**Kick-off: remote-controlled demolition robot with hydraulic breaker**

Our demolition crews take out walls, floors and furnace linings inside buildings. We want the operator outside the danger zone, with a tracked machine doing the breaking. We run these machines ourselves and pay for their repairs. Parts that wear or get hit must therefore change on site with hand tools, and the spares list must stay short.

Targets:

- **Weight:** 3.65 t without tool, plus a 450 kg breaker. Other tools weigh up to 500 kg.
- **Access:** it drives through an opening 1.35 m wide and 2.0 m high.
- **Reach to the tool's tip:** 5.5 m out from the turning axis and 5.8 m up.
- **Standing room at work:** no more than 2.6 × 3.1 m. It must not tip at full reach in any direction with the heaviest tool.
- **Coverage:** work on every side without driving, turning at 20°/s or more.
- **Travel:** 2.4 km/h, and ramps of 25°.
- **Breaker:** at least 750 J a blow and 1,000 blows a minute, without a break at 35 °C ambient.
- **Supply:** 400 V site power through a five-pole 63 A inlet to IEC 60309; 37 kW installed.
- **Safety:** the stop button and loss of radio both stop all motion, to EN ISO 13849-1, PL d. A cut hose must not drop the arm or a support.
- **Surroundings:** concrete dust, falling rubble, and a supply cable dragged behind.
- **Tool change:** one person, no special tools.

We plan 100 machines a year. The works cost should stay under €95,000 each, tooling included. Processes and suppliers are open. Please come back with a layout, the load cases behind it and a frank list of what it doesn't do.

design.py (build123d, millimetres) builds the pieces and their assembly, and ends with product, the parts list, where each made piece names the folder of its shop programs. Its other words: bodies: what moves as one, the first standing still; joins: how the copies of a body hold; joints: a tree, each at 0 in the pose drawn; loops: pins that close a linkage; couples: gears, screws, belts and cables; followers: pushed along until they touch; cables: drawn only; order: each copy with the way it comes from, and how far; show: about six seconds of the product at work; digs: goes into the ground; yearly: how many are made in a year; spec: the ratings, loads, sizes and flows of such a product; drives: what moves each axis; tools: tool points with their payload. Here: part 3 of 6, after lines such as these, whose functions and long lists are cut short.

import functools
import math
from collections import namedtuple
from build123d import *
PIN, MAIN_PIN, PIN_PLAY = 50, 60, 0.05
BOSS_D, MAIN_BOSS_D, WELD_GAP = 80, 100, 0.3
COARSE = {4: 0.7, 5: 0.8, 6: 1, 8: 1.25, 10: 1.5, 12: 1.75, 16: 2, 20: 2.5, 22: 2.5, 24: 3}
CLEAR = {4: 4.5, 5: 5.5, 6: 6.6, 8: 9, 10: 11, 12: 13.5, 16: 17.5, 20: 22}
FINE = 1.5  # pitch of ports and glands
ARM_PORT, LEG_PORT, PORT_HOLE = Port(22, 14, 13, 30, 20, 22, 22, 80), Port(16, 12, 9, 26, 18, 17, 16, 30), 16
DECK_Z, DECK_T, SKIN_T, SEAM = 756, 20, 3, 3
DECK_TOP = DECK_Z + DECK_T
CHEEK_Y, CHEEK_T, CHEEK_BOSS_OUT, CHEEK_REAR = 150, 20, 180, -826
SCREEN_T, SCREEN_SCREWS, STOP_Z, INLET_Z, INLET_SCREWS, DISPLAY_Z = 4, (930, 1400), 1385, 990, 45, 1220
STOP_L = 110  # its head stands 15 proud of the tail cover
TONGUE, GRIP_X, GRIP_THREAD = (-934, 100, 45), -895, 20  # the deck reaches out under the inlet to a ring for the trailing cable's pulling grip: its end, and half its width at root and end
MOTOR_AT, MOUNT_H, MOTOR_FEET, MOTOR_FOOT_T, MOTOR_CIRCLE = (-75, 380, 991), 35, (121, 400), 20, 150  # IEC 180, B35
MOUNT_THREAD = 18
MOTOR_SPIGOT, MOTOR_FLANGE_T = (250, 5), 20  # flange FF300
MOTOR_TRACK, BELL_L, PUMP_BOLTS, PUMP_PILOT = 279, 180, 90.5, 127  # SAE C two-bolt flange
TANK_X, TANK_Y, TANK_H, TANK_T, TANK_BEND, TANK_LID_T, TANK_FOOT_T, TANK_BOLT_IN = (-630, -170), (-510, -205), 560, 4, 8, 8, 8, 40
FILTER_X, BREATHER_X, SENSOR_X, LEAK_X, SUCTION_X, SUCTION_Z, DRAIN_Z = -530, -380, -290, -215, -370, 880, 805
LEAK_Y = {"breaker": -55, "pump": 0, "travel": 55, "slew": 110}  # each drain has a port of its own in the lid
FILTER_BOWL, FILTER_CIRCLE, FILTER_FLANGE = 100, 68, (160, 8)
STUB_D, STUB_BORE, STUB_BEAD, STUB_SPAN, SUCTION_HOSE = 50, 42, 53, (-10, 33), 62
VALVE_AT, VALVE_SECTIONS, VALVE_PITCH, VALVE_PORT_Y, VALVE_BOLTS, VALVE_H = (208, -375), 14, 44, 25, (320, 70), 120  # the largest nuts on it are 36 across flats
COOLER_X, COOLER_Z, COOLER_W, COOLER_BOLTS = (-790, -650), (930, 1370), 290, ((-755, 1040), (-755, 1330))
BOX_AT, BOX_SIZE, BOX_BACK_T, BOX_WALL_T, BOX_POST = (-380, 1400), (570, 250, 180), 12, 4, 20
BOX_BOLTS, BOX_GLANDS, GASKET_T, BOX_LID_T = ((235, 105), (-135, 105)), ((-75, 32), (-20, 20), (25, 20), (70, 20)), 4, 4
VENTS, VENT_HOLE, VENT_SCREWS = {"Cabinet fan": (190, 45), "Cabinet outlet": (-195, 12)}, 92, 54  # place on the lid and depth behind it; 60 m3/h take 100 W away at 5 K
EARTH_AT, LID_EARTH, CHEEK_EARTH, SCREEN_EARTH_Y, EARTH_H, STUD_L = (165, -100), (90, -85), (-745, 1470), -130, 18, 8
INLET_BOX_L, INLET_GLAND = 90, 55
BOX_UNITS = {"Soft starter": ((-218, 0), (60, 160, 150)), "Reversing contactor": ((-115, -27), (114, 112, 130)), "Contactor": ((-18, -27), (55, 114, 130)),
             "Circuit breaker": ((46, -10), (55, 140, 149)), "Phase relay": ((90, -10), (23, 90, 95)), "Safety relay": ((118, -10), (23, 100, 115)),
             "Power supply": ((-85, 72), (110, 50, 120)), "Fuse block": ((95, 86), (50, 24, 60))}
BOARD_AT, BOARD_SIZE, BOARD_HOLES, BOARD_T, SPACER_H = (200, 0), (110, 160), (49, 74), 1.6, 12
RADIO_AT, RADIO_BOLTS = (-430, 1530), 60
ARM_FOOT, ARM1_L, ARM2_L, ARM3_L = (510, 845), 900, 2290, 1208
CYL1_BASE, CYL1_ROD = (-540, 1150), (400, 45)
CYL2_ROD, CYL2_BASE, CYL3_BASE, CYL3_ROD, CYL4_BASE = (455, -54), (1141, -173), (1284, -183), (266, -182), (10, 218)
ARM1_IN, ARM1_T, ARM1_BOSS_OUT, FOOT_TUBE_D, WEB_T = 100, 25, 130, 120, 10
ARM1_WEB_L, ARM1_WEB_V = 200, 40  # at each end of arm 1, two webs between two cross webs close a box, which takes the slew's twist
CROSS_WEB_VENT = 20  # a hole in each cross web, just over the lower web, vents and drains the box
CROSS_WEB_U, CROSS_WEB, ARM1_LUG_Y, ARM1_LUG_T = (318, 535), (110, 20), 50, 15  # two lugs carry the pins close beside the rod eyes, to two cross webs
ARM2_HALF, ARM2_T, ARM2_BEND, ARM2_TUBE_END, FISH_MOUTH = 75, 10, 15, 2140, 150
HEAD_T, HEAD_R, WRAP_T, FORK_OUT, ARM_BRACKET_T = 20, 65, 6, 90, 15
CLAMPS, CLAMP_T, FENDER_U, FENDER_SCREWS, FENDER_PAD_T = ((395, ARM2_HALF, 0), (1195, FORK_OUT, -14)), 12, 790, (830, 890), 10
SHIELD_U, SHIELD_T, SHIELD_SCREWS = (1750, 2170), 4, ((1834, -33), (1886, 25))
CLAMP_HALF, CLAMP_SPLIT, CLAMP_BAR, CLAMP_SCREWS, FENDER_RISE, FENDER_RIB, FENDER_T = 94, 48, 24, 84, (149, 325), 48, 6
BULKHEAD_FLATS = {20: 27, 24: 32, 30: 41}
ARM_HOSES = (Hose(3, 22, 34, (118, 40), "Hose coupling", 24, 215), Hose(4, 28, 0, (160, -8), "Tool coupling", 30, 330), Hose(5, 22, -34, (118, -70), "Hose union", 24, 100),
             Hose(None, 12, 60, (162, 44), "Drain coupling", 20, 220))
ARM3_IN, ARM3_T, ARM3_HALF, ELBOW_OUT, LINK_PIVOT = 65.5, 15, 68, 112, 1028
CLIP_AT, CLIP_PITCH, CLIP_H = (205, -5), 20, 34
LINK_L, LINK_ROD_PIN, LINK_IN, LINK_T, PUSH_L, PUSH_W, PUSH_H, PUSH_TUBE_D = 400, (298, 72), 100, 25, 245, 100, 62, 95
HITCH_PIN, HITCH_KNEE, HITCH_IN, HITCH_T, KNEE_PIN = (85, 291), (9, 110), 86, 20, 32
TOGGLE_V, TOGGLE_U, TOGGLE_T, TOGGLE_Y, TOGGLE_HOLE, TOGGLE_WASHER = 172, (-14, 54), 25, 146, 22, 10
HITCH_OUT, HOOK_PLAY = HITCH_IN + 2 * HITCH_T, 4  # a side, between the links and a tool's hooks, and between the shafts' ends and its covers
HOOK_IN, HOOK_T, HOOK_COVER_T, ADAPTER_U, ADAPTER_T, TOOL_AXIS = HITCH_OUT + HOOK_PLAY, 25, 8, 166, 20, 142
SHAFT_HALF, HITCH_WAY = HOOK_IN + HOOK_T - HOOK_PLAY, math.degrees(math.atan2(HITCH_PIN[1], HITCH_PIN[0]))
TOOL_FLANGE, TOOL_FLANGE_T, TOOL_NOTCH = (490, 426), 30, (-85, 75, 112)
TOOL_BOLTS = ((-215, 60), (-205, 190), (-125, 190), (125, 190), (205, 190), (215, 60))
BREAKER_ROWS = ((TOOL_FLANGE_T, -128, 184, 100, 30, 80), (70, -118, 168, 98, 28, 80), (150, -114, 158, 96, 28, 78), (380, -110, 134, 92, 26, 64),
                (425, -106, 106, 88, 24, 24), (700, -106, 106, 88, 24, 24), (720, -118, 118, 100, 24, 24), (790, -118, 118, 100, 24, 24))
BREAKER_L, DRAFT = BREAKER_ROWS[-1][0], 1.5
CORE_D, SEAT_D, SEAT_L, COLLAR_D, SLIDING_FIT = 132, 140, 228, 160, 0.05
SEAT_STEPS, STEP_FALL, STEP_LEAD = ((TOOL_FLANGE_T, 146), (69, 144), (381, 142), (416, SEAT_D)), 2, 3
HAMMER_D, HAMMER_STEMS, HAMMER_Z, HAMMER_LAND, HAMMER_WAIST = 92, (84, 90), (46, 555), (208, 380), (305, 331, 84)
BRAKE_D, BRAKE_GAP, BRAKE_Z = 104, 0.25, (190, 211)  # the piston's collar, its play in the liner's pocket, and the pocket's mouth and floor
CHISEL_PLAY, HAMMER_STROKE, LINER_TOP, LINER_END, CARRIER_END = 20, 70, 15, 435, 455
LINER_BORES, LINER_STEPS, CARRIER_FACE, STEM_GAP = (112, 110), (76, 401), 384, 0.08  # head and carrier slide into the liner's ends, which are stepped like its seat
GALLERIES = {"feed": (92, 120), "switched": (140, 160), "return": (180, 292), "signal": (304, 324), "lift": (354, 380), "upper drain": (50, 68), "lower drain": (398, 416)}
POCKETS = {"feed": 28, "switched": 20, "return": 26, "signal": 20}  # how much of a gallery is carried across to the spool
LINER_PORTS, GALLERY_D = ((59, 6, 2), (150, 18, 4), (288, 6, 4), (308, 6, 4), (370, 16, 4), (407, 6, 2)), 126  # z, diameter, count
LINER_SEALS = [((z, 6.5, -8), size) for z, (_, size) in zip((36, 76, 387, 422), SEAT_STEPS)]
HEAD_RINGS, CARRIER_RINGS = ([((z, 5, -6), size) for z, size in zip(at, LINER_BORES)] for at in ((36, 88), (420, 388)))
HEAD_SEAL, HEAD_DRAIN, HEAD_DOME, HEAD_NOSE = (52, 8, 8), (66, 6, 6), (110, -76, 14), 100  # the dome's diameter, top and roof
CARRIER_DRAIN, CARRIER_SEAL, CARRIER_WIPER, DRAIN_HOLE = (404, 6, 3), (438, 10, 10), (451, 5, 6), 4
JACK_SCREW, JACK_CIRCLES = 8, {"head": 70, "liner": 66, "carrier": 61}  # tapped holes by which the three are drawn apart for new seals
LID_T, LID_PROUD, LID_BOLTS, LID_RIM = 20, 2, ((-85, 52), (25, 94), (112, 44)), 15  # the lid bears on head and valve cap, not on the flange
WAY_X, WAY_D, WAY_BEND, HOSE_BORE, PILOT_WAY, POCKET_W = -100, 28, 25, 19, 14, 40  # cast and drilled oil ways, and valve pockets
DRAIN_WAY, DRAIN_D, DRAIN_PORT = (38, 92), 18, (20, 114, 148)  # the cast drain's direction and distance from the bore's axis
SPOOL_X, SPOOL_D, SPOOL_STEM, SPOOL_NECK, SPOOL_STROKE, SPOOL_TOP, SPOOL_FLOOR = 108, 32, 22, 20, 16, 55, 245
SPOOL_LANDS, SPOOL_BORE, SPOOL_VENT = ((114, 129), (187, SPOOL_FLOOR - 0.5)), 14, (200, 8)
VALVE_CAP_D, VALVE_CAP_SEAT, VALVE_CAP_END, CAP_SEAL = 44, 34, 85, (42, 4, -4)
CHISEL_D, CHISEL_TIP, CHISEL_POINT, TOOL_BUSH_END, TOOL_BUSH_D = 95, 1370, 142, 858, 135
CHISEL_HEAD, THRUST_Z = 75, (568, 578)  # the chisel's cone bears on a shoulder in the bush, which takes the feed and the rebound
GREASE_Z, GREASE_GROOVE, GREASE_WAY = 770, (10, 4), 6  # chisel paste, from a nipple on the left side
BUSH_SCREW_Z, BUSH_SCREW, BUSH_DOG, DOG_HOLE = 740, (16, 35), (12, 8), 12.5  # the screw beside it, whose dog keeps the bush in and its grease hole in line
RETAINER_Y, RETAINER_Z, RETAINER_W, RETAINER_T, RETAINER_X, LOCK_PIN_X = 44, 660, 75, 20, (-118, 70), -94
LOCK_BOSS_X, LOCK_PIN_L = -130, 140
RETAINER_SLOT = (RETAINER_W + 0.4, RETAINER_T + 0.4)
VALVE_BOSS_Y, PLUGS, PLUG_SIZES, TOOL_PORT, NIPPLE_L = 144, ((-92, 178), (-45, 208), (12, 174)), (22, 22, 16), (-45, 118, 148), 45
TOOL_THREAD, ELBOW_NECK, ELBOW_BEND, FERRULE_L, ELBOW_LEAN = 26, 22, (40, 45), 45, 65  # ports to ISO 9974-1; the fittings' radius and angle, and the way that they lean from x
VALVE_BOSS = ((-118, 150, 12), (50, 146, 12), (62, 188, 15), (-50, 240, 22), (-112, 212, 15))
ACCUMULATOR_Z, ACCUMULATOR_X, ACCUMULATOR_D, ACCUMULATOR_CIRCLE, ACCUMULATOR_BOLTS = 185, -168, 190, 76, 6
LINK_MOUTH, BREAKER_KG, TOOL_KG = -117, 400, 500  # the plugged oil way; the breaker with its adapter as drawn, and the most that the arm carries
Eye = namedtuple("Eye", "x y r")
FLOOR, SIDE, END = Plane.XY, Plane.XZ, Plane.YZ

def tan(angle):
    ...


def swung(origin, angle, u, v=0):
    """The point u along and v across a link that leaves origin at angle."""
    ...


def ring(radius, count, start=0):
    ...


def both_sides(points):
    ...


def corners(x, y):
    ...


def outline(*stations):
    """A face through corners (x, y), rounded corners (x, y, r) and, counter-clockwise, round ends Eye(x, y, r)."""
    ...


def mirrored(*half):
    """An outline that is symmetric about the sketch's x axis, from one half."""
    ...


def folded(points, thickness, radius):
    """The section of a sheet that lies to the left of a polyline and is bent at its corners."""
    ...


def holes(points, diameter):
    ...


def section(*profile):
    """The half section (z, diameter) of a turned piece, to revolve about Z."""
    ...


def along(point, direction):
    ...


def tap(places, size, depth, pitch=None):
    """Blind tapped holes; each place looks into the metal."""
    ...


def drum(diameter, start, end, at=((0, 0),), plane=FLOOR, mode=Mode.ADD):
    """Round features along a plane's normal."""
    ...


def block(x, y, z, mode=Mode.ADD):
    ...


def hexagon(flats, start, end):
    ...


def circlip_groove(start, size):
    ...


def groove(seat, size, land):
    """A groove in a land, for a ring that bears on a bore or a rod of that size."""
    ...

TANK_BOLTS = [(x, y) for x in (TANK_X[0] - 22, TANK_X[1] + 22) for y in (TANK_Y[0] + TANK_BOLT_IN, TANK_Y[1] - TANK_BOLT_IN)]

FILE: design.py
# ======== Power unit: z runs along the shaft from the motor's flange, y is up

MOTOR_HEIGHT = MOTOR_AT[2] - DECK_TOP - MOUNT_H


def make_motor():
    with BuildPart() as motor:
        revolve(section((-640, 0), (-640, 290), (-610, 350), (-490, 350), (-490, 310), (-60, 310), (-50, 240), (-MOTOR_FLANGE_T, 240), (-MOTOR_FLANGE_T, 350), (0, 350),
                        (0, MOTOR_SPIGOT[0]), MOTOR_SPIGOT[::-1], (MOTOR_SPIGOT[1], 48), (110, 48), (110, 0)), Axis.Z)
        with PolarLocations(163, 13, -30, 260):
            with Locations((0, 0, -275)):
                Box(24, 6, 420)
        block((-90, 90), (140, 255), (-290, -100))
        block((-168, 168), (-MOTOR_HEIGHT, MOTOR_FOOT_T - MOTOR_HEIGHT), (-MOTOR_FEET[1] - 25, 25 - MOTOR_FEET[0]))
        block((-90, 90), (-MOTOR_HEIGHT, -120), (-MOTOR_FEET[1] - 25, 25 - MOTOR_FEET[0]))
        drum(14.5, MOTOR_HEIGHT, MOTOR_HEIGHT - MOTOR_FOOT_T, [(side * MOTOR_TRACK / 2, -z) for side in (1, -1) for z in MOTOR_FEET], SIDE, Mode.SUBTRACT)
        drum(18.5, -MOTOR_FLANGE_T, 0, ring(MOTOR_CIRCLE, 4, 45), mode=Mode.SUBTRACT)
    return motor.part


def make_rubber_mount():
    with BuildPart() as mount:
        drum(60, 0, MOUNT_H)
        drum(12, -16, 0)
        drum(12, MOUNT_H - MOUNT_THREAD, MOUNT_H, mode=Mode.SUBTRACT)
    return mount.part


def make_bell_housing():
    with BuildPart() as bell:
        revolve(section((0, 235), (0, 350), (18, 350), (18, 255), (BELL_L - 25, 220), (BELL_L, 220), (BELL_L, PUMP_PILOT), (BELL_L - 28, PUMP_PILOT), (BELL_L - 28, 204)), Axis.Z)
        drum(MOTOR_SPIGOT[0] + 0.05, 0, MOTOR_SPIGOT[1] + 1, mode=Mode.SUBTRACT)
        drum(CLEAR[16], 0, 18, ring(MOTOR_CIRCLE, 4, 45), mode=Mode.SUBTRACT)
        drum(16, BELL_L - 28, BELL_L, ring(PUMP_BOLTS, 2), mode=Mode.SUBTRACT)
    return bell.part


def make_shaft_coupling():
    with BuildPart() as coupling:
        revolve(section((45, 48), (45, 105), (BELL_L - 15, 105), (BELL_L - 15, 32), (110, 32), (110, 48)), Axis.Z)
    return coupling.part


def make_pump():
    with BuildPart() as pump:
        with BuildSketch():
            add(outline(Eye(-PUMP_BOLTS, 0, 18), (0, -85, 70), Eye(PUMP_BOLTS, 0, 18), (0, 85, 70)))
            holes(ring(PUMP_BOLTS, 2), CLEAR[16])
        extrude(amount=18)
        drum(PUMP_PILOT - 0.1, -12, 0)
        drum(32, -60, -12)
        drum(135, 18, 85)
        with BuildSketch(FLOOR.offset(85)):
            RectangleRounded(170, 180, 40)
        extrude(amount=170)
        block((-35, 35), (90, 135), (130, 240))
        block((-40, 40), (-180, -90), (130, 220))
    return pump.part


TANK_FLOOR = DECK_TOP + TANK_FOOT_T
TANK_TOP = TANK_FLOOR + TANK_H + TANK_LID_T
TANK_MIDDLE = sum(TANK_Y) / 2
TANK_PORTS = (("Breather", BREATHER_X, 0), ("Oil sensor", SENSOR_X, 0), *[("Hose nipple", LEAK_X, y) for y in LEAK_Y.values()])
FILTER_BOLTS = [(FILTER_X + x, y) for x, y in ring(FILTER_CIRCLE, 4, 45)]


def make_tank_shell():
    """One end and half the floor; its origin lies under the middle of the tank."""
    half = (TANK_X[1] - TANK_X[0]) / 2
    with BuildPart() as shell:
        extrude(SIDE * folded([(0, 0), (half, 0), (half, TANK_H)], TANK_T, TANK_BEND), (TANK_Y[1] - TANK_Y[0]) / 2 - TANK_T, both=True)
    return shell.part


def make_tank_side(suction=False):
    (rear, front), top, radius = TANK_X, TANK_FLOOR + TANK_H, TANK_BEND + TANK_T
    with BuildPart() as side:
        extrude(SIDE * outline((rear, top), (rear, TANK_FLOOR, radius), (front, TANK_FLOOR, radius), (front, top)), TANK_T / 2, both=True)
        if suction:
            drum(STUB_D + WELD_GAP, -TANK_T, TANK_T, [(SUCTION_X, SUCTION_Z)], SIDE, Mode.SUBTRACT)
        else:
            drum(PORT_HOLE, -TANK_T, TANK_T, [(SUCTION_X, DRAIN_Z)], SIDE, Mode.SUBTRACT)
    return side.part


def make_tank_lid():
    with BuildPart() as lid:
        with BuildSketch():
            with Locations((sum(TANK_X) / 2, 0)):
                RectangleRounded(TANK_X[1] - TANK_X[0] + 12, TANK_Y[1] - TANK_Y[0] + 12, 6)
            holes([(x, y) for _, x, y in TANK_PORTS], 20)
            holes([(FILTER_X, 0)], FILTER_BOWL + 2)
            holes(FILTER_BOLTS, 8)
        extrude(amount=TANK_LID_T)
    return lid.part


def make_tank_foot():
    with BuildPart() as foot:
        with BuildSketch():
            with Locations((sum(TANK_X) / 2, 0)):
                RectangleRounded(TANK_X[1] - TANK_X[0] + 86, 50, 10)
            holes({(x, 0) for x, _ in TANK_BOLTS}, CLEAR[12])
        extrude(amount=TANK_FOOT_T)
    return foot.part


def make_suction_stub():
    """The hose goes over its bead, and is clamped behind it."""
    start, end = STUB_SPAN
    with BuildPart() as stub:
        revolve(section((start, STUB_BORE), (start, STUB_D), (end - 7, STUB_D), (end - 6, STUB_BEAD), (end - 4, STUB_BEAD), (end, STUB_D - 2), (end, STUB_BORE)), Axis.Z)
    return stub.part


def make_return_filter():
    with BuildPart() as unit:
        drum(FILTER_BOWL, -250, 0)
        drum(FILTER_FLANGE[0], 0, FILTER_FLANGE[1])
        drum(110, 0, 90)
        drum(CLEAR[8], 0, FILTER_FLANGE[1], ring(FILTER_CIRCLE, 4, 45), mode=Mode.SUBTRACT)
    return unit.part


def make_tank_fitting(thread, diameter, height, below):
    """Breather and level sensor screw into the tank's lid."""
    with BuildPart() as fitting:
        drum(thread - 4, -below, 0)
        drum(thread, -TANK_LID_T, 0)
        drum(diameter, 0, height)
    return fitting.part


def valve_port(k, y=0):
    return VALVE_AT[0] + (k - (VALVE_SECTIONS - 1) / 2) * VALVE_PITCH, VALVE_AT[1] + y


def make_valve_bank():
    with BuildPart() as bank:
        block((-VALVE_BOLTS[0] - 15, VALVE_BOLTS[0] + 15), (-VALVE_BOLTS[1] - 15, VALVE_BOLTS[1] + 15), (0, 15))
        block((-VALVE_BOLTS[0] - 10, VALVE_BOLTS[0] + 10), (-50, 50), (15, VALVE_H - 25))
        for k in range(VALVE_SECTIONS):
            x = valve_port(k)[0] - VALVE_AT[0]
            block((x - 18, x + 18), (-125, 75), (45, VALVE_H - 35))
            drum(34, VALVE_H - 25, VALVE_H, both_sides([(x, VALVE_PORT_Y)]))
        drum(CLEAR[10], 0, 15, corners(*VALVE_BOLTS), mode=Mode.SUBTRACT)
    return bank.part


def make_cooler():
    """Its frame lies against the cheek at y = 0."""
    with BuildPart() as cooler:
        block((COOLER_X[0], COOLER_X[0] + 70), (-COOLER_W, 0), COOLER_Z)
        drum(270, COOLER_X[0] + 70, COOLER_X[1] - 30, [(-COOLER_W / 2, sum(COOLER_Z) / 2)], END)
        drum(110, COOLER_X[1] - 30, COOLER_X[1], [(-COOLER_W / 2, sum(COOLER_Z) / 2)], END)
        drum(12, 0, 20, COOLER_BOLTS, SIDE, Mode.SUBTRACT)
        for inset, mode in ((0, Mode.ADD), (2, Mode.SUBTRACT)):  # the shroud leads its air to the tail screen
            block((CHEEK_REAR + 1, COOLER_X[0]), (inset + 24 - COOLER_W, -inset - 4), (COOLER_Z[0] + inset, COOLER_Z[1] - inset), mode)
    return cooler.part


# ======== Cabinet: z stands out from the cheek, y is up

BOX_POSTS = both_sides([((BOX_SIZE[0] / 2 - BOX_WALL_T - BOX_POST / 2 - 8) * k / 3, BOX_SIZE[1] / 2 - BOX_WALL_T - BOX_POST / 2) for k in (-3, -1, 1, 3)])
BOARD_POSTS = [(BOARD_AT[0] + x, BOARD_AT[1] + y) for x, y in corners(*BOARD_HOLES)]

VENT_HOLES = [(at + x, y) for at, _ in VENTS.values() for x, y in corners(VENT_SCREWS, VENT_SCREWS)]


def unit_ears(size):
    return ring(size[1] / 2 + 7, 2, 90) if 2 * size[1] > size[0] else ring(size[0] / 2 + 7, 2)


def make_cabinet_back():
    with BuildPart() as back:
        with BuildSketch():
            RectangleRounded(BOX_SIZE[0] + 12, BOX_SIZE[1] + 12, 12)
            holes(both_sides(BOX_BOLTS), 12)
            holes([(at[0] + x, at[1] + y) for at, size in BOX_UNITS.values() for x, y in unit_ears(size)], 5)
            holes(BOARD_POSTS, 4)
            holes([EARTH_AT], 6)
        extrude(amount=BOX_BACK_T)
    return back.part


def make_cabinet_wall():
    x, y = BOX_SIZE[0] / 2, BOX_SIZE[1] / 2
    with BuildPart() as wall:
        extrude(folded([(BOX_WALL_T - x, -y), (x, -y), (x, y)], BOX_WALL_T, 6), BOX_SIZE[2])
        for at, size in BOX_GLANDS:
            drum(size, x - BOX_WALL_T, x, [(at, BOX_SIZE[2] / 2)], END, Mode.SUBTRACT)
    return wall.part


def make_cabinet_lug():
    with BuildPart() as lug:
        with BuildSketch():
            Rectangle(BOX_POST, BOX_POST)
            holes([(0, 0)], 6)
        extrude(amount=-10)
    return lug.part


def make_cabinet_gasket():
    with BuildPart() as gasket:
        with BuildSketch():
            RectangleRounded(BOX_SIZE[0], BOX_SIZE[1], 10)
            RectangleRounded(BOX_SIZE[0] - 24, BOX_SIZE[1] - 2 * (BOX_WALL_T + BOX_POST), 10, mode=Mode.SUBTRACT)
            holes(BOX_POSTS, CLEAR[6])
        extrude(amount=GASKET_T)
    return gasket.part


def make_cabinet_lid():
    with BuildPart() as lid:
        with BuildSketch():
            RectangleRounded(BOX_SIZE[0], BOX_SIZE[1], 10)
            holes(BOX_POSTS, CLEAR[6])
            with Locations(*[(x, 0) for x, _ in VENTS.values()]):
                RectangleRounded(VENT_HOLE, VENT_HOLE, 2, mode=Mode.SUBTRACT)
            holes(VENT_HOLES, 5)
            holes([LID_EARTH], 6)
        extrude(amount=BOX_LID_T)
    return lid.part


def make_cabinet_vent(name):
    """A filter mat behind louvres; it lies on the lid at z = 0."""
    with BuildPart() as vent:
        block((-62, 62), (-62, 62), (0, 4))
        block((-45, 45), (-45, 45), (-BOX_LID_T - VENTS[name][1], 14))
        for k in range(-3, 4):
            block((-38, 38), (11 * k - 3, 11 * k + 3), (8, 14), Mode.SUBTRACT)
        drum(CLEAR[5], 0, 4, corners(VENT_SCREWS, VENT_SCREWS), mode=Mode.SUBTRACT)
    return vent.part


def make_cabinet_unit(name):
    size = BOX_UNITS[name][1]
    with BuildPart() as unit:
        Box(*size, align=(Align.CENTER, Align.CENTER, Align.MIN))
        drum(18, 0, 4, unit_ears(size))
        drum(CLEAR[5], 0, 4, unit_ears(size), mode=Mode.SUBTRACT)
    return unit.part


def make_controller_board():
    with BuildPart() as board:
        with BuildSketch():
            Rectangle(*BOARD_SIZE)
            holes(corners(*BOARD_HOLES), 4.3)
        extrude(amount=BOARD_T)
    return board.part


def make_board_spacer():
    with BuildPart() as spacer:
        hexagon(7, 0, SPACER_H)
        drum(4, -STUD_L, 0)
        drum(4, SPACER_H - 8, SPACER_H, mode=Mode.SUBTRACT)
    return spacer.part


def make_earth_stud():
    with BuildPart() as earth:
        drum(6, -STUD_L, EARTH_H)
        drum(12, 0, 1)  # serrated washer, which bites through the paint
        hexagon(10, 1, 6)
        drum(13, 6, 8)  # ring lug
        hexagon(10, 8, 13)
    return earth.part


def make_cable_gland(size):
    with BuildPart() as gland:
        hexagon(size + 4, 0, 6)
        drum(size + 2, 6, 26)
        drum(size, -8, 0)
        Hole(size / 2 - 3)
    return gland.part


def make_radio_receiver():
    with BuildPart() as radio:
        block((-80, 80), (-35, 35), (0, 55))
        drum(8, 0, 18, ring(RADIO_BOLTS, 2), mode=Mode.SUBTRACT)
        drum(9, 80, 190, [(15, 28)], END)
    return radio.part


def make_stop_button():
    with BuildPart() as button:
        revolve(section((-45, 0), (-45, 20), (-SCREEN_T - 2, 20), (-SCREEN_T - 2, 22), (0, 22), (0, 34), (STOP_L - 17, 30), (STOP_L - 17, 60), (STOP_L - 6, 60), (STOP_L, 40), (STOP_L, 0)), Axis.Z)
    return button.part


def make_display():
    with BuildPart() as display:
        with BuildSketch():
            RectangleRounded(104, 164, 12)
        extrude(amount=88)
        drum(20, -14, 0)
    return display.part


def make_inlet_box():
    """It shuts in the inlet's terminals; the supply and an earth lead leave it through its glands."""
    with BuildPart() as box:
        with BuildSketch():
            RectangleRounded(110, 110, 10)
        extrude(amount=-INLET_BOX_L)
        drum(90, 4 - INLET_BOX_L, 0, mode=Mode.SUBTRACT)
        drum(6, -14, 0, corners(INLET_SCREWS, INLET_SCREWS), mode=Mode.SUBTRACT)
        for side, size in ((-1, 32), (1, 20)):
            drum(size + 2, side * 55, side * 81, [(0, -INLET_GLAND)], END)
            drum(size - 6, 0, side * 81, [(0, -INLET_GLAND)], END, Mode.SUBTRACT)
    return box.part


def make_cable_anchor():
    """The trailing cable's pulling grip is shackled to it, so that the coupler hangs slack."""
    with BuildPart() as anchor:
        drum(GRIP_THREAD, -DECK_T, 0)
        drum(50, 0, 10)
        hexagon(36, 10, 24)
        with Locations(Pos(0, 0, 48) * Rot(90, 0, 0)):
            Torus(27, 8)
    return anchor.part


def make_power_inlet():
    """IEC 60309 appliance inlet, 63 A, five poles."""
    with BuildPart() as inlet:
        with BuildSketch():
            RectangleRounded(110, 110, 10)
            holes(corners(INLET_SCREWS, INLET_SCREWS), CLEAR[6])
        extrude(amount=6)
        drum(70, -30, 0)
        drum(82, 6, 80)
        drum(70, 20, 80, mode=Mode.SUBTRACT)
        drum(8, 20, 70, ring(18, 5))
    return inlet.part


# ======== Arm: x along each link from its pivot, z across it


def make_arm1_side():
    with BuildPart() as side:
        with BuildSketch(SIDE):
            add(outline(Eye(0, 0, 66), Eye(*CYL2_ROD, 68), Eye(ARM1_L, 0, 76), Eye(*CYL1_ROD, 66)))
            holes([(0, 0)], FOOT_TUBE_D + WELD_GAP)
            holes([(ARM1_L, 0)], MAIN_BOSS_D + WELD_GAP)
            holes([CYL1_ROD, CYL2_ROD], BOSS_D + WELD_GAP)
        extrude(amount=ARM1_T / 2, both=True)
    return side.part


def make_arm1_cross_web():
    height, thickness = CROSS_WEB
    with BuildPart() as web:
        with BuildSketch():
            Rectangle(height, 2 * ARM1_IN)
            holes([(ARM1_WEB_V - (WEB_T + CROSS_WEB_VENT) / 2, 0)], CROSS_WEB_VENT)
        extrude(amount=thickness)
    return web.part


def make_arm1_lug():
    (height, thickness), (near, far) = CROSS_WEB, CROSS_WEB_U
    with BuildPart() as lug:
        with BuildSketch(SIDE):
            add(outline((near + thickness / 2, -height / 2), Eye(*CYL2_ROD, 56), (far - thickness / 2, -height / 2), (far - thickness / 2, 35), Eye(*CYL1_ROD, 56), (near + thickness / 2, height / 2)))
            holes([CYL1_ROD, CYL2_ROD], BOSS_D + WELD_GAP)
        extrude(amount=ARM1_LUG_T / 2, both=True)
    return lug.part


def make_arm2_half():
    """Two of these channels, welded edge to edge, make the box; a fish mouth spreads the head's load."""
    h = ARM2_HALF
    with BuildPart() as half:
        extrude(END.offset(ARM2_L - ARM2_TUBE_END) * folded([(0, -h), (h, -h), (h, h), (0, h)], ARM2_T, ARM2_BEND), 2 * ARM2_TUBE_END - ARM2_L, dir=(1, 0, 0))
        extrude(SIDE * mirrored((ARM2_TUBE_END - FISH_MOUTH - 50, 0, 14), (ARM2_TUBE_END, 40)), -h, mode=Mode.SUBTRACT)
        drum(8, -h, 0, [(u, side * v) for u, v in SHIELD_SCREWS for side in (1, -1)], SIDE, Mode.SUBTRACT)
    return half.part


def make_head_plate():
    tongue, start = ARM2_HALF - ARM2_T - ARM2_BEND, ARM2_TUBE_END - ARM2_L
    with BuildPart() as plate:
        with BuildSketch(SIDE):
            add(outline((start - FISH_MOUTH - 40, -tongue, 10), (start + 4, -tongue), (start + 30, -HEAD_R), Eye(0, 0, HEAD_R), (start + 30, HEAD_R), (start + 4, tongue),
                        (start - FISH_MOUTH - 40, tongue, 10)))
            holes([(0, 0)], MAIN_BOSS_D + WELD_GAP)
        extrude(amount=HEAD_T / 2, both=True)
    return plate.part


HEAD_IN = ARM2_HALF - ARM2_T - WELD_GAP / 2 - HEAD_T


def make_head_wrap():
    start, radius = ARM2_TUBE_END - ARM2_L - 30, HEAD_R - WELD_GAP / 2
    with BuildPart() as wrap:
        with BuildSketch(SIDE):
            add(outline((start, -radius), Eye(0, 0, radius), (start, radius)))
            add(outline((start, WRAP_T - radius), Eye(0, 0, radius - WRAP_T), (start, radius - WRAP_T)), mode=Mode.SUBTRACT)
        extrude(amount=HEAD_IN, both=True)
    return wrap.part


def make_arm_bracket():
    with BuildPart() as bracket:
        with BuildSketch(SIDE):
            add(outline((835, 42, 26), (1053, -168, 20), (1044, -240, 12), (1212, -250, 200), (1389, -245, 12), (1380, -168, 20), (1580, 42, 26)))
            holes([CYL2_BASE, CYL3_BASE], BOSS_D + WELD_GAP)
        extrude(amount=ARM_BRACKET_T / 2, both=True)
    return bracket.part


def hose_notches():
    """A millimetre under the hoses' size, so that they are gripped."""
    for hose in ARM_HOSES:
        holes([(CLAMP_SPLIT, hose.clamp)], hose.d - 1)


def make_hose_clamp():
    """Its foot stands on y = 0."""
    with BuildPart() as clamp:
        with BuildSketch(END):
            add(mirrored((0, 50), (22, CLAMP_HALF, 8), (CLAMP_SPLIT, CLAMP_HALF)))
            hose_notches()
        extrude(amount=CLAMP_T / 2, both=True)
        tap([along((0, CLAMP_SPLIT, v), (0, -1, 0)) for v in (CLAMP_SCREWS, -CLAMP_SCREWS)], 6, 14)
    return clamp.part


def make_clamp_bar():
    with BuildPart() as bar:
        with BuildSketch(END):
            add(mirrored((CLAMP_SPLIT, CLAMP_HALF), (CLAMP_SPLIT + CLAMP_BAR, CLAMP_HALF, 3)))
            hose_notches()
        extrude(amount=CLAMP_T / 2, both=True)
        drum(CLEAR[6], -CLAMP_SPLIT - CLAMP_BAR, -CLAMP_SPLIT, [(0, v) for v in (CLAMP_SCREWS, -CLAMP_SCREWS)], SIDE, Mode.SUBTRACT)
    return bar.part


def make_hose_fender():
    with BuildPart() as fender:
        extrude(SIDE * folded([swung((FENDER_U, 0), *FENDER_RISE), (FENDER_U, 0), (FENDER_U + 125, 0)], FENDER_T, 12), 35, both=True)
        drum(CLEAR[8], 0, FENDER_T, [(u, 0) for u in FENDER_SCREWS], mode=Mode.SUBTRACT)
    return fender.part


def make_fender_rib():
    angle, length = FENDER_RISE
    with BuildPart() as rib:
        with BuildSketch(SIDE):
            add(outline(*[swung((FENDER_U, 0), angle, u, v) for u, v in ((10, 0), (length, 0), (length - 25, FENDER_RIB), (45, 25))]))
        extrude(amount=FENDER_T / 2, both=True)
    return rib.part


def make_fender_pad():
    with BuildPart() as pad:
        with BuildSketch():
            with Locations((sum(FENDER_SCREWS) / 2, 0)):
                RectangleRounded(100, 50, 8)
            holes([(u, 0) for u in FENDER_SCREWS], 8)
        extrude(amount=FENDER_PAD_T)
    return pad.part


@functools.cache
def make_left_shield():
    """A roof over the hose couplings."""
    (rear, front), h, top = SHIELD_U, ARM2_HALF, 112
    with BuildPart() as shield:
        extrude(END.offset(rear - 20) * folded([(h + 118, top), (h, top), (h, -100)], SHIELD_T, 6), front - rear + 20)
        extrude(SIDE * outline((rear - 6, -90, 5), (1860, -90, 15), (1950, 40, 15), (1950, 82, 4), (front, 82), (front, 120), (rear - 20, 120), (rear - 20, 82), (rear - 6, 82)), -300, mode=Mode.INTERSECT)
        extrude(outline((front - 130, h + 118), (front, h + 35), (front, h + 118)), 200, mode=Mode.SUBTRACT)
        drum(CLEAR[8], -h - SHIELD_T, -h, SHIELD_SCREWS, SIDE, Mode.SUBTRACT)
    return shield.part


def make_right_shield():
    with BuildPart() as shield:
        mirror(make_left_shield(), SIDE)
    return shield.part


def make_shield_bulkhead():
    root = ARM2_HALF + SHIELD_T
    with BuildPart() as bulkhead:
        with BuildSketch(END):
            add(outline((root, -90), (root + 108, -90, 10), (root + 108, 70, 10), (root, 70)))
            for hose in ARM_HOSES:
                holes([hose.at], hose.thread + 0.5)
        extrude(amount=SHIELD_T / 2, both=True)
    return bulkhead.part


def make_hose_coupling(hose):
    """Flat-face coupling to ISO 16028, and the ferrule of the hose that is plugged into it."""
    size, flats = hose.thread, BULKHEAD_FLATS[hose.thread]
    sleeve_start, sleeve_end, nut, ferrule = (round(hose.length * share) for share in (0.21, 0.44, 0.52, 0.7))
    with BuildPart() as coupling:
        hexagon(flats, 0, 14)
        revolve(section((-60, 0), (-60, size - 2), (-26, size - 2), (-26, size), (14, size), (14, flats - 3), (sleeve_start, flats - 3), (sleeve_start, flats + 5), (sleeve_end, flats + 5),
                        (sleeve_end + 5, flats - 3), (ferrule, flats - 3), (ferrule, size + 6), (hose.length, size + 6), (hose.length, 0)), Axis.Z)
        hexagon(flats, nut, nut + 20)
    return coupling.part


def make_hose_union(hose):
    size, flats = hose.thread, BULKHEAD_FLATS[hose.thread]
    with BuildPart() as union:
        hexagon(flats, 0, 14)
        revolve(section((-60, 0), (-60, size - 2), (-26, size - 2), (-26, size), (45, size), (45, size + 2), (hose.length, size + 2), (hose.length, 0)), Axis.Z)
        hexagon(flats - 2, 24, 45)
    return union.part


def make_bulkhead_nut(size):
    with BuildPart() as nut:
        hexagon(BULKHEAD_FLATS[size], 0, 8)
        Hole(size / 2)
    return nut.part


def make_arm3_side():
    with BuildPart() as side:
        with BuildSketch(SIDE):
            add(outline(Eye(0, 0, 75), (100, -72, 30), Eye(*CYL3_ROD, 62), (535, -ARM3_HALF, 330), Eye(ARM3_L, 0, ARM3_HALF), (470, ARM3_HALF, 700), Eye(*CYL4_BASE, 92), (-64, 100, 250)))
            holes([(0, 0), (ARM3_L, 0)], MAIN_BOSS_D + WELD_GAP)
            holes([CYL3_ROD, CYL4_BASE, (LINK_PIVOT, 0)], BOSS_D + WELD_GAP)
            holes([CLIP_AT], 8)
        extrude(amount=ARM3_T / 2, both=True)
    return side.part


def make_arm3_back():
    edge = ARM3_HALF - WEB_T
    with BuildPart() as web:
        extrude(SIDE * folded([(318, -60), (300, 95), (520, edge), (ARM3_L - 30, edge)], WEB_T, 20), ARM3_IN, both=True)
    return web.part


def make_arm3_belly():
    with BuildPart() as web:
        extrude(SIDE * folded([(395, -150), (545, -ARM3_HALF + 2), (ARM3_L - 30, -ARM3_HALF + 2)], WEB_T, 40), ARM3_IN, both=True)
    return web.part


def make_elbow_boss():
    """It swells out of the side plate."""
    length = ELBOW_OUT - ARM3_IN
    with BuildPart() as boss:
        revolve(section((0, MAIN_PIN + 2), (0, MAIN_BOSS_D - 2), (1, MAIN_BOSS_D), (ARM3_T, MAIN_BOSS_D), (ARM3_T, 146), (ARM3_T + 3, 146), (length - 8, 108), (length, 86),
                        (length, MAIN_PIN + 2), (length - 1, MAIN_PIN), (1, MAIN_PIN)), Axis.Z)
    return boss.part


def make_hose_clip():
    with BuildPart() as clip:
        block((-16, 16), (-36, 36), (0, CLIP_H))
        drum(ARM_PORT.hose, -20, 20, [(y, CLIP_H / 2) for y in (CLIP_PITCH, -CLIP_PITCH)], END, Mode.SUBTRACT)
        drum(CLEAR[8], 0, CLIP_H, mode=Mode.SUBTRACT)
    return clip.part


def make_side_link():
    with BuildPart() as link:
        with BuildSketch(SIDE):
            add(outline(Eye(0, 0, 54), (195, 24, 330), Eye(LINK_L, 0, 56), Eye(*LINK_ROD_PIN, 62)))
            holes([(0, 0), (LINK_L, 0)], PIN)
            holes([LINK_ROD_PIN], MAIN_PIN)
        extrude(amount=LINK_T / 2, both=True)
    return link.part


def make_push_bar():
    with BuildPart() as bar:
        with BuildSketch(SIDE):
            add(mirrored((0, PUSH_H / 2), (PUSH_L, PUSH_H / 2)))
            holes([(0, 0), (PUSH_L, 0)], PUSH_TUBE_D)
        extrude(amount=PUSH_W / 2, both=True)
    return bar.part


# ======== Hitch: two links spread two shafts into the tool's hooks. Their knee stands 22 mm short of straight, on the side where the screw's pull
# straightens it, and so has 3.5 mm of spread in hand for 0.4 of play. At 70 N m the screw pulls 22 kN, and each toggle spreads with 60 kN.
# With the screws out, the knee folds and lets go of the tool. The links and the long lug are of wear plate, like the hooks: the screw pulls
# beside them and twists them, and the knee pin bears on the edges of their holes


def make_rear_hitch_link():
    with BuildPart() as link:
        with BuildSketch(SIDE):
            add(outline(Eye(0, 0, 55), Eye(*HITCH_KNEE, 38), (22, TOGGLE_V + 26, 8), (TOGGLE_U[0] - 18, TOGGLE_V + 26, 8), (-38, 110, 60)))
            holes([(0, 0)], MAIN_PIN)
            holes([HITCH_KNEE], KNEE_PIN)
        extrude(amount=HITCH_T / 2, both=True)
    return link.part


def make_front_hitch_link():
    with BuildPart() as link:
        with BuildSketch(SIDE):
            add(outline(Eye(*HITCH_KNEE, 33), (104, 160, 30), Eye(*HITCH_PIN, 52), (26, 225, 60), (20, 150, 20)))
            holes([HITCH_PIN], PIN)
            holes([HITCH_KNEE], KNEE_PIN)
        extrude(amount=HITCH_T / 2, both=True)
    return link.part


def make_knee_pin():
    """Its head lies on z = 0."""
    d, clip = KNEE_PIN - PIN_PLAY, 2 * HITCH_T + 0.2
    with BuildPart() as pin:
        revolve(section((-6, 0), (-6, KNEE_PIN + 8), (-5, KNEE_PIN + 10), (0, KNEE_PIN + 10), (0, d), *circlip_groove(clip, KNEE_PIN), (clip + 3.5, d), (clip + 4, d - 1), (clip + 4, 0)), Axis.Z)
    return pin.part


def make_hitch_shaft(diameter):
    """Two circlips keep the links on it while no tool is hooked on."""
    d = diameter - PIN_PLAY
    end = [*circlip_groove(HITCH_OUT + 0.2, diameter), (SHAFT_HALF - 2, d), (SHAFT_HALF, d - 4), (SHAFT_HALF, 0)]
    with BuildPart() as shaft:
        revolve(section(*[(-z, size) for z, size in reversed(end)], *end), Axis.Z)
    return shaft.part


def make_toggle_washer():
    with BuildPart() as washer:
        revolve(section((0, 19), (0, 36), (6, 36), (6, 30), (TOGGLE_WASHER, 30), (TOGGLE_WASHER, 17), (3, 17)), Axis.Z)
    return washer.part


def make_toggle_lug(root, hole):
    """z runs along the toggle screw; the lug stands on a link's face at y = root."""
    with BuildPart() as lug:
        with BuildSketch():
            add(outline((-20, root), (20, root), Eye(0, TOGGLE_Y, 20)))
            holes([(0, TOGGLE_Y)], hole)
        extrude(amount=TOGGLE_T / 2, both=True)
    return lug.part


def hook_point(pin, u, v):
    """From one of the shafts, along and across the line through both."""
    return swung(pin, HITCH_WAY, u, v)


def make_hook_plate():
    rear = (0, 0)
    with BuildPart() as plate:
        with BuildSketch(SIDE):
            add(outline((ADAPTER_U, -92), (ADAPTER_U, 352), Eye(*HITCH_PIN, 70), (*hook_point(HITCH_PIN, -26, 66), 6), hook_point(HITCH_PIN, -26, -30), (122, 225, 25),
                        (112, 110, 50), hook_point(rear, 30, -36), (*hook_point(rear, 30, 94), 14), Eye(-6, -4, 91)))
            for at, d, toward in ((rear, MAIN_PIN, 1), (HITCH_PIN, PIN, -1)):
                with Locations(hook_point(at, 30 * toward, 0)):
                    SlotCenterToCenter(60, d + 0.2, rotation=HITCH_WAY, mode=Mode.SUBTRACT)
        extrude(amount=HOOK_T / 2, both=True)
    return plate.part


def make_rear_hook_cover():
    """Welded all round, a cover shuts the hook's outer side and ties its lip to the adapter plate."""
    with BuildPart() as cover:
        with BuildSketch(SIDE):
            add(outline((ADAPTER_U, -84), (ADAPTER_U, 40), (*hook_point((0, 0), 20, -40), 30), (*hook_point((0, 0), 20, 85), 10), Eye(-6, -4, 83)))
        extrude(amount=HOOK_COVER_T / 2, both=True)
    return cover.part


def make_front_hook_cover():
    with BuildPart() as cover:
        with BuildSketch(SIDE):
            add(outline((ADAPTER_U, 245), (ADAPTER_U, 344), Eye(*HITCH_PIN, 62), (*hook_point(HITCH_PIN, -20, 60), 5), (*hook_point(HITCH_PIN, -20, -36), 30)))
        extrude(amount=HOOK_COVER_T / 2, both=True)
    return cover.part


def make_adapter_plate():
    notch = HOOK_IN + HOOK_T + 8
    with BuildPart() as plate:
        with BuildSketch():
            RectangleRounded(TOOL_FLANGE[0] - 6, TOOL_FLANGE[1], 35)
            with Locations(*[(TOOL_PORT[0] + 25, side * (notch + 50)) for side in (1, -1)]):
                RectangleRounded(120, 100, 20, mode=Mode.SUBTRACT)
            add(lid_outline(3), mode=Mode.SUBTRACT)
            holes(both_sides(TOOL_BOLTS), CLEAR[16])
        extrude(amount=-ADAPTER_T)
    return plate.part


# ======== Breaker: one casting, parted on y = 0; its flange is a plate, welded on


def make_breaker_flange():
    x, y = TOOL_FLANGE[0] / 2, TOOL_FLANGE[1] / 2
    rear, front, root = TOOL_NOTCH
    with BuildPart() as flange:
        with BuildSketch():
            add(mirrored((-x, y, 35), (rear - 8, y, 8), (rear, root, 15), (front, root, 15), (front + 8, y, 8), (x, y, 35)))
            holes([(0, 0)], COLLAR_D)
            add(outline(Eye(0, 0, VALVE_CAP_D / 2 + 1), Eye(SPOOL_X, 0, VALVE_CAP_D / 2 + 1)), mode=Mode.SUBTRACT)
            holes(both_sides(TOOL_BOLTS), CLEAR[16])
            holes(both_sides(LID_BOLTS), 12)
        extrude(amount=TOOL_FLANGE_T)
    return flange.part


def lid_outline(room=0):
    return outline(*[Eye(x, y, LID_RIM + room) for x, y in (*reversed(LID_BOLTS), *[(x, -y) for x, y in LID_BOLTS])])


def make_breaker_lid():
    """Six bolts, 220 kN, clamp head, liner and valve cap onto the casting, against 90 kN of oil"""
    with BuildPart() as lid:
        with BuildSketch(FLOOR.offset(-LID_PROUD)):
            add(lid_outline())
            holes([(0, 0)], HEAD_DOME[0] + 2)
            holes(both_sides(LID_BOLTS), CLEAR[12])
        extrude(amount=-LID_T)
    return lid.part


def breaker_row(z, rear, front, half, rear_r, front_r):
    lean = half * tan(DRAFT)
    return FLOOR.offset(z) * mirrored((rear, 0), (rear + lean, half, rear_r), (front - lean, half, front_r), (front, 0))


ACCUMULATOR_HOLES = [(y, ACCUMULATOR_Z + z) for y, z in ring(ACCUMULATOR_CIRCLE, ACCUMULATOR_BOLTS)]


def drafted(face, half):
    for side in (1, -1):
        extrude(SIDE * face, side * half, taper=DRAFT)


def breaker_casting(stock=0):
    """Without its cores; stock lies on the ends, the valve boss and the accumulator's flange."""
    first, *rows, last = BREAKER_ROWS
    with BuildPart() as casting:
        loft([breaker_row(*row) for row in ((first[0] - 10, *first[1:]), first, *rows, (last[0] + 10, *last[1:]))], ruled=True)
        drafted(outline(*VALVE_BOSS), VALVE_BOSS_Y + stock)
        drafted(outline((-90, 260), (-160, 275, 15), (-150, 395, 20), (-90, 430)), 42)
        drafted(outline((-90, 215), (ACCUMULATOR_X + 5, 215), (ACCUMULATOR_X + 5, 285, 30), (-90, 345)), 64)  # blends the accumulator's neck into the rib
        drafted(outline((-90, 580), (LOCK_BOSS_X, 605, 12), (LOCK_BOSS_X, 700, 12), (-90, 718)), LOCK_PIN_L / 2)
        drum(ACCUMULATOR_D, ACCUMULATOR_X - 10, -20, [(0, ACCUMULATOR_Z)], END)
        block((ACCUMULATOR_X - stock, 300), (-200, 200), (first[0] - stock, last[0] + stock), Mode.INTERSECT)
    return casting.part


def cast_way(galleries, angle, reach, diameter):
    """It leaves the bore at one gallery, and comes back to it at another."""
    top, low = (sum(GALLERIES[name]) / 2 for name in galleries)
    with BuildPart() as way:
        with BuildLine(SIDE) as path:
            FilletPolyline((0, top), (reach, top), (reach, low), (0, low), radius=WAY_BEND)
        with BuildSketch(END):
            with Locations((0, top)):
                Circle(diameter / 2)
        sweep(path=path.wire())
    return way.part.rotate(Axis.Z, angle)


def breaker_core(start, end):
    """The room in the casting: the bore, a pocket at each of the valve's four galleries, the way from "feed" past the accumulator to "lift",
    and the drain with its branch to the valve boss"""
    branch = Vector(*swung((0, 0), *DRAIN_WAY), PLUGS[2][1]), Vector(PLUGS[2][0] - 4, 98, PLUGS[2][1])
    with BuildPart() as core:
        drum(CORE_D, start, end)
        add(cast_way(("feed", "lift"), 180, -WAY_X, WAY_D))
        add(cast_way(("upper drain", "lower drain"), *DRAIN_WAY, DRAIN_D))
        drum(DRAIN_D - 1, 0, (branch[1] - branch[0]).length, plane=Plane(branch[0], z_dir=branch[1] - branch[0]))
        for name, height in POCKETS.items():
            extrude(FLOOR.offset(GALLERIES[name][0]) * outline(Eye(0, 0, POCKET_W / 2), Eye(SPOOL_X, 0, POCKET_W / 2)), height)
    return core.part


GREASE_PORT, BUSH_SCREW_AT = ((0, -BREAKER_ROWS[-1][3], z) for z in (GREASE_Z, BUSH_SCREW_Z))
# Drilled ways, each with its mouth, direction, diameter and depth; the feed comes in at -y, the return and the drain leave at +y
BREAKER_PASSAGES = [((TOOL_PORT[0], -TOOL_PORT[1], TOOL_PORT[2]), (0, 0, 1), HOSE_BORE, PLUGS[0][1] - TOOL_PORT[2] + 5),
                    ((LINK_MOUTH, -TOOL_PORT[1], PLUGS[0][1]), (1, 0, 0), HOSE_BORE, TOOL_PORT[0] - LINK_MOUTH + 2),
                    ((PLUGS[0][0], -VALVE_BOSS_Y, PLUGS[0][1]), (0, 1, 0), HOSE_BORE, VALVE_BOSS_Y - 4),
                    ((ACCUMULATOR_X, 0, ACCUMULATOR_Z + 22), (1, 0, 0), 18, WAY_X - ACCUMULATOR_X),
                    ((PLUGS[1][0], VALVE_BOSS_Y, PLUGS[1][1]), (0, -1, 0), HOSE_BORE, VALVE_BOSS_Y - 40),
                    (TOOL_PORT, (0, 0, 1), HOSE_BORE, PLUGS[1][1] - TOOL_PORT[2] + 2),
                    ((SPOOL_X, 0, SPOOL_FLOOR), (0, 0, 1), PILOT_WAY, GALLERIES["signal"][0] + 10 - SPOOL_FLOOR),
                    ((PLUGS[2][0], VALVE_BOSS_Y, PLUGS[2][1]), (0, -1, 0), PILOT_WAY, VALVE_BOSS_Y - 95),
                    (DRAIN_PORT, (0, 0, 1), 10, PLUGS[2][1] - DRAIN_PORT[2]),
                    (GREASE_PORT, (0, 1, 0), GREASE_WAY, 35),
                    (BUSH_SCREW_AT, (0, 1, 0), BUSH_SCREW[0] - COARSE[BUSH_SCREW[0]], 35)]
# Seats of the liner, the tool bush, the spool and its cap, which are drilled and then honed
BREAKER_SEATS = [(0, TOOL_FLANGE_T, CARRIER_END, SEAT_D), (0, BREAKER_L, BREAKER_L - SEAT_L, SEAT_D), (SPOOL_X, GALLERIES["feed"][0], SPOOL_FLOOR, SPOOL_D),
                 (SPOOL_X, TOOL_FLANGE_T, GALLERIES["feed"][0] + 1, VALVE_CAP_SEAT)]
SEAT_PROFILE = [p for z, size in SEAT_STEPS for p in ((z, size + STEP_FALL), (z + STEP_LEAD, size))]
DRILL_POINT = tan(31)


def make_breaker_body():
    with BuildPart() as body:
        add(breaker_casting())
        add(breaker_core(0, BREAKER_L), mode=Mode.SUBTRACT)
        seats = [((x, 0, mouth), (0, 0, floor - mouth), d, abs(floor - mouth)) for x, mouth, floor, d in BREAKER_SEATS]
        for mouth, way, d, depth in (*seats, *BREAKER_PASSAGES):
            revolve(along(mouth, way) * section((0, 0), (0, d), (depth, d), (depth + d / 2 * DRILL_POINT, 0)), Axis(mouth, way), mode=Mode.SUBTRACT)
        revolve(section((TOOL_FLANGE_T, 0), *SEAT_PROFILE, (SEAT_PROFILE[-1][0], 0)), Axis.Z, mode=Mode.SUBTRACT)
        extrude([END * retainer_slot(side) for side in (1, -1)], 150, both=True, mode=Mode.SUBTRACT)
        drum(10, -100, 100, [(LOCK_PIN_X, RETAINER_Z)], SIDE, Mode.SUBTRACT)
        tap([along((ACCUMULATOR_X, y, z), (1, 0, 0)) for y, z in ACCUMULATOR_HOLES], 12, 22)
        tap([along((LINK_MOUTH, -TOOL_PORT[1], PLUGS[0][1]), (1, 0, 0))], PLUG_SIZES[0], 17, FINE)
        tap([along(DRAIN_PORT, (0, 0, 1))], 16, 17, FINE)
        tap([along(GREASE_PORT, (0, 1, 0))], 8, 10)
        tap([along(BUSH_SCREW_AT, (0, 1, 0))], BUSH_SCREW[0], 34)
        for side in (1, -1):
            for (x, z), size in zip(PLUGS, PLUG_SIZES):
                tap([along((x, side * VALVE_BOSS_Y, z), (0, -side, 0))], size, 14.5, FINE)
            tap([along((TOOL_PORT[0], side * TOOL_PORT[1], TOOL_PORT[2]), (0, 0, 1))], TOOL_THREAD, 18.5, FINE)
    return body.part


def retainer_slot(side):
    length, width = RETAINER_SLOT
    return outline(*[Eye(side * RETAINER_Y, RETAINER_Z + end * (length - width) / 2, width / 2) for end in (1, -1)])


# ---- The percussion unit inside the casting
# Pump pressure always lies under the piston's land ("lift", 286 mm2) and on the spool's shoulder. With the spool down, the room over the land
# ("switched", 1106 mm2) is open to "return", and the piston rises. After 49 mm its lower edge opens "signal" to the pressure; the spool goes up and joins
# "switched" to "feed". The larger upper area stops the piston at 60 mm, which fills the accumulator, and drives it down with 14.8 kN at 18 MPa.
# With 1 MPa in the return line, and ways and fittings of 19 and 16, that is 880 J, 1190 times a minute on 92 l/min; the cooler takes the other 10 kW.
# 6 mm before the blow the waist joins "signal" to "return", and the spool goes down again. What leaks along the stems is caught in a groove ahead of each
# seal, and drained to the tank.
# When the chisel breaks through, the collar enters the brake 2 mm past the place of the blow, and has to squeeze the oil under it (1847 mm2) out through
# its play: the piston stops within 18 mm, on 55 to 75 MPa, and its land stays 4 mm short of the seal carrier.

HAMMER_LIFT = CHISEL_PLAY + HAMMER_STROKE


def grooved(profile, seats):
    """A profile (z, diameter) with grooves (start, width, floor) in its lands."""
    for start, width, floor in seats:
        k = max(k for k, (z, _) in enumerate(profile) if z <= start)
        ends = [(start, profile[k][1]), (start, floor), (start + width, floor), (start + width, profile[k + 1][1])]
        profile = list(dict.fromkeys([*profile[:k + 1], *ends, *profile[k + 1:]]))
    return profile


def ring_seats(rings):
    return [(start, width, size + depth) for (start, width, depth), size in rings]

def make_breaker_liner():
    """It steps down at the end of the gallery that lies ahead of each step of its seat."""
    (wide, narrow), (upper, lower), (mouth, floor) = LINER_BORES, LINER_STEPS, BRAKE_Z
    stops = [TOOL_FLANGE_T, *[z for name in ("upper drain", "lift", "lower drain") for z in GALLERIES[name]], LINER_END - 2]
    lands = [(z, SEAT_STEPS[k // 2][1] - SLIDING_FIT) for k, z in enumerate(stops)]
    outside = grooved(lands, [*ring_seats(LINER_SEALS), *[(start, end - start, GALLERY_D) for start, end in GALLERIES.values()]])
    with BuildPart() as liner:
        revolve(section((LINER_TOP, COLLAR_D - 2), (TOOL_FLANGE_T, COLLAR_D - 2), *outside, (LINER_END, lands[-1][1] - 4),
                        (LINER_END, wide + STEP_FALL), (LINER_END - STEP_LEAD, wide), (lower, wide), (lower - STEP_LEAD, narrow), (CARRIER_FACE, narrow), (CARRIER_FACE, HAMMER_D),
                        (floor, HAMMER_D), (floor, BRAKE_D + BRAKE_GAP), (mouth, BRAKE_D + BRAKE_GAP), (mouth, narrow),
                        (upper + STEP_LEAD, narrow), (upper, wide), (LINER_TOP + STEP_LEAD, wide), (LINER_TOP, wide + STEP_FALL)), Axis.Z)
        for z, diameter, count in LINER_PORTS:
            for plane in (END, SIDE)[:count // 2]:
                drum(diameter, -COLLAR_D, COLLAR_D, [(0, z)], plane, Mode.SUBTRACT)
        tap([along((x, y, LINER_TOP), (0, 0, 1)) for x, y in ring(JACK_CIRCLES["liner"], 2)], JACK_SCREW, 10)
    return liner.part


def drain_holes(seat):
    drum(DRAIN_HOLE, -SEAT_D, SEAT_D, [(0, seat[0] + seat[1] / 2)], END, Mode.SUBTRACT)


def make_gas_head():
    """The piston's upper stem rises into its dome, against the air that is shut in there; a plug lets out any oil that gathers."""
    (dome, top, roof), stem, (wide, narrow) = HEAD_DOME, HAMMER_STEMS[0], (size - SLIDING_FIT for size in LINER_BORES)
    bore, drain = stem + STEM_GAP, (GALLERIES["upper drain"][0], LINER_STEPS[0] - 2)
    lands = [(LINER_TOP, wide), (drain[0], wide), (drain[1], narrow), (HEAD_NOSE - STEP_LEAD, narrow)]
    outside = grooved(lands, [*ring_seats(HEAD_RINGS), (drain[0], drain[1] - drain[0], LINER_BORES[1] - 4)])
    seats = [p for seat in (HEAD_SEAL, HEAD_DRAIN) for p in groove(seat, stem, bore)]
    with BuildPart() as head:
        revolve(section((top, 0), (top, dome - 6), (top + 3, dome), (-LID_PROUD, dome), (-LID_PROUD, COLLAR_D - 2), (LINER_TOP, COLLAR_D - 2), *outside, (HEAD_NOSE, narrow - STEP_FALL),
                        (HEAD_NOSE, bore + 2), (HEAD_NOSE - 1, bore), *reversed(seats), (top + roof, bore), (top + roof, 0)), Axis.Z)
        drum(16, top, top + roof, mode=Mode.SUBTRACT)
        drum(JACK_SCREW, -LID_PROUD, LINER_TOP, ring(JACK_CIRCLES["head"], 2, 90), mode=Mode.SUBTRACT)
        drain_holes(HEAD_DRAIN)
    return head.part


def make_seal_carrier():
    """The oil presses it onto the floor of the liner's seat."""
    stem, (wide, narrow), (drain, width, _) = HAMMER_STEMS[1], (size - SLIDING_FIT for size in LINER_BORES), CARRIER_DRAIN
    lands = [(CARRIER_FACE + 1, narrow), (drain, narrow), (drain + width, wide), (LINER_END, wide)]
    outside = grooved(lands, [*ring_seats(CARRIER_RINGS), (drain, width, LINER_BORES[1] - 4)])
    rim = [(CARRIER_END + (SEAT_D - size) / 2 * DRILL_POINT - 0.1, size) for size in (SEAT_D - 2, CORE_D)]
    seats = [p for seat in (CARRIER_DRAIN, CARRIER_SEAL, CARRIER_WIPER) for p in groove(seat, stem, stem + STEM_GAP)]
    with BuildPart() as carrier:
        revolve(section((CARRIER_FACE + 0.3, stem + STEM_GAP), (CARRIER_FACE + 0.3, narrow - 2), *outside, (LINER_END, SEAT_D - 2), *rim, (rim[1][0], stem + STEM_GAP), *reversed(seats)), Axis.Z)
        drum(JACK_SCREW, LINER_END, rim[1][0], ring(JACK_CIRCLES["carrier"], 2, 90), mode=Mode.SUBTRACT)
        drain_holes(CARRIER_DRAIN)
    return carrier.part


def make_hammer_piston():
    (top, foot), (upper, lower), (start, end), (z0, z1, waist), d = HAMMER_Z, HAMMER_STEMS, HAMMER_LAND, HAMMER_WAIST, HAMMER_D - SLIDING_FIT
    with BuildPart() as piston:
        revolve(section((top, 0), (top, upper - 4), (top + 2, upper), (BRAKE_Z[0], upper), (BRAKE_Z[0], BRAKE_D), (start, BRAKE_D), (start, d + 4), (start + 2, d), (z0, d), (z0, waist), (z1, waist), (z1, d),
                        (end, d), (end, lower), (foot - 4, lower), (foot, lower - 8), (foot, 0)), Axis.Z)
    return piston.part


def make_spool():
    """It is hollow: through it the closed room over its stem is always open to "return", so that it needs neither seal nor vent."""
    d, stem, (upper, lower), (z, vent) = SPOOL_D - SLIDING_FIT, SPOOL_STEM - SLIDING_FIT, SPOOL_LANDS, SPOOL_VENT
    with BuildPart() as spool:
        revolve(section((z + vent, 0), (z + vent, SPOOL_BORE), (SPOOL_TOP, SPOOL_BORE), (SPOOL_TOP, stem - 2), (SPOOL_TOP + 1, stem), (upper[0], stem), (upper[0], d), (upper[1], d),
                        (upper[1], SPOOL_NECK), (lower[0], SPOOL_NECK), (lower[0], d), (lower[1], d), (lower[1] + 1, d - 2), (lower[1] + 1, 0)), Axis.Z)
        for plane in (END, SIDE):
            drum(vent, -SPOOL_D, SPOOL_D, [(0, z)], plane, Mode.SUBTRACT)
    return spool.part


def make_valve_cap():
    """It shuts the spool's bore, guides its stem and is its upper stop."""
    d, stop = VALVE_CAP_SEAT - SLIDING_FIT, SPOOL_TOP - SPOOL_STROKE
    with BuildPart() as cap:
        revolve(section((-LID_PROUD, 0), (-LID_PROUD, VALVE_CAP_D), (TOOL_FLANGE_T, VALVE_CAP_D), (TOOL_FLANGE_T, d), *groove(CAP_SEAL, VALVE_CAP_SEAT, d), (VALVE_CAP_END - 1, d),
                        (VALVE_CAP_END, d - 2), (VALVE_CAP_END, SPOOL_STEM), (stop, SPOOL_STEM), (stop, 0)), Axis.Z)
    return cap.part


def make_tool_bush():
    """It is ground over the whole of its seat, which takes 20 kN across the chisel's tip with 12 MPa, and its cone takes the feed; a groove leads the paste round the chisel."""
    (width, depth), seat, bore, d = GREASE_GROOVE, BREAKER_L - SEAT_L, CHISEL_D + 1, SEAT_D - SLIDING_FIT
    cone = [(seat + 0.1 - (SEAT_D - size) / 2 * DRILL_POINT, size) for size in (CORE_D + 1, d)]
    with BuildPart() as bush:
        revolve(section((cone[0][0], CHISEL_HEAD + 1), *cone, (BREAKER_L, d), (BREAKER_L, TOOL_BUSH_D), (TOOL_BUSH_END - 8, TOOL_BUSH_D), (TOOL_BUSH_END, TOOL_BUSH_D - 16), (TOOL_BUSH_END, bore),
                        *reversed(groove((GREASE_Z - width / 2, width, depth), bore, bore)), (THRUST_Z[1] + 0.5, bore), (THRUST_Z[0] + 0.5, CHISEL_HEAD + 1)), Axis.Z)
        drum(GREASE_WAY, 0, SEAT_D, [(0, GREASE_Z)], SIDE, Mode.SUBTRACT)
        drum(DOG_HOLE, SEAT_D / 2 - BUSH_DOG[1] + 1, SEAT_D, [(0, BUSH_SCREW_Z)], SIDE, Mode.SUBTRACT)
        length, width = RETAINER_SLOT
        for side in (1, -1):
            block((-SEAT_D, SEAT_D), (side * (RETAINER_Y - width / 2), side * SEAT_D), (RETAINER_Z - length / 2, RETAINER_Z + length / 2), Mode.SUBTRACT)
    return bush.part


def make_bush_screw():
    (size, length), (dog, tip) = BUSH_SCREW, BUSH_DOG
    with BuildPart() as screw:
        drum(size, tip - length, 0)
        drum(dog, -length, tip - length)
        drum(8, -6, 0, mode=Mode.SUBTRACT)
    return screw.part


# The retainers only keep the chisel from falling out: its flats run on 10 past them when it is pressed home
CHISEL_FLAT, FLAT_Y, FLAT_R = (RETAINER_Z - RETAINER_W / 2, RETAINER_Z + RETAINER_W / 2 + CHISEL_PLAY + 10), RETAINER_Y - RETAINER_T / 2 - 0.5, 10
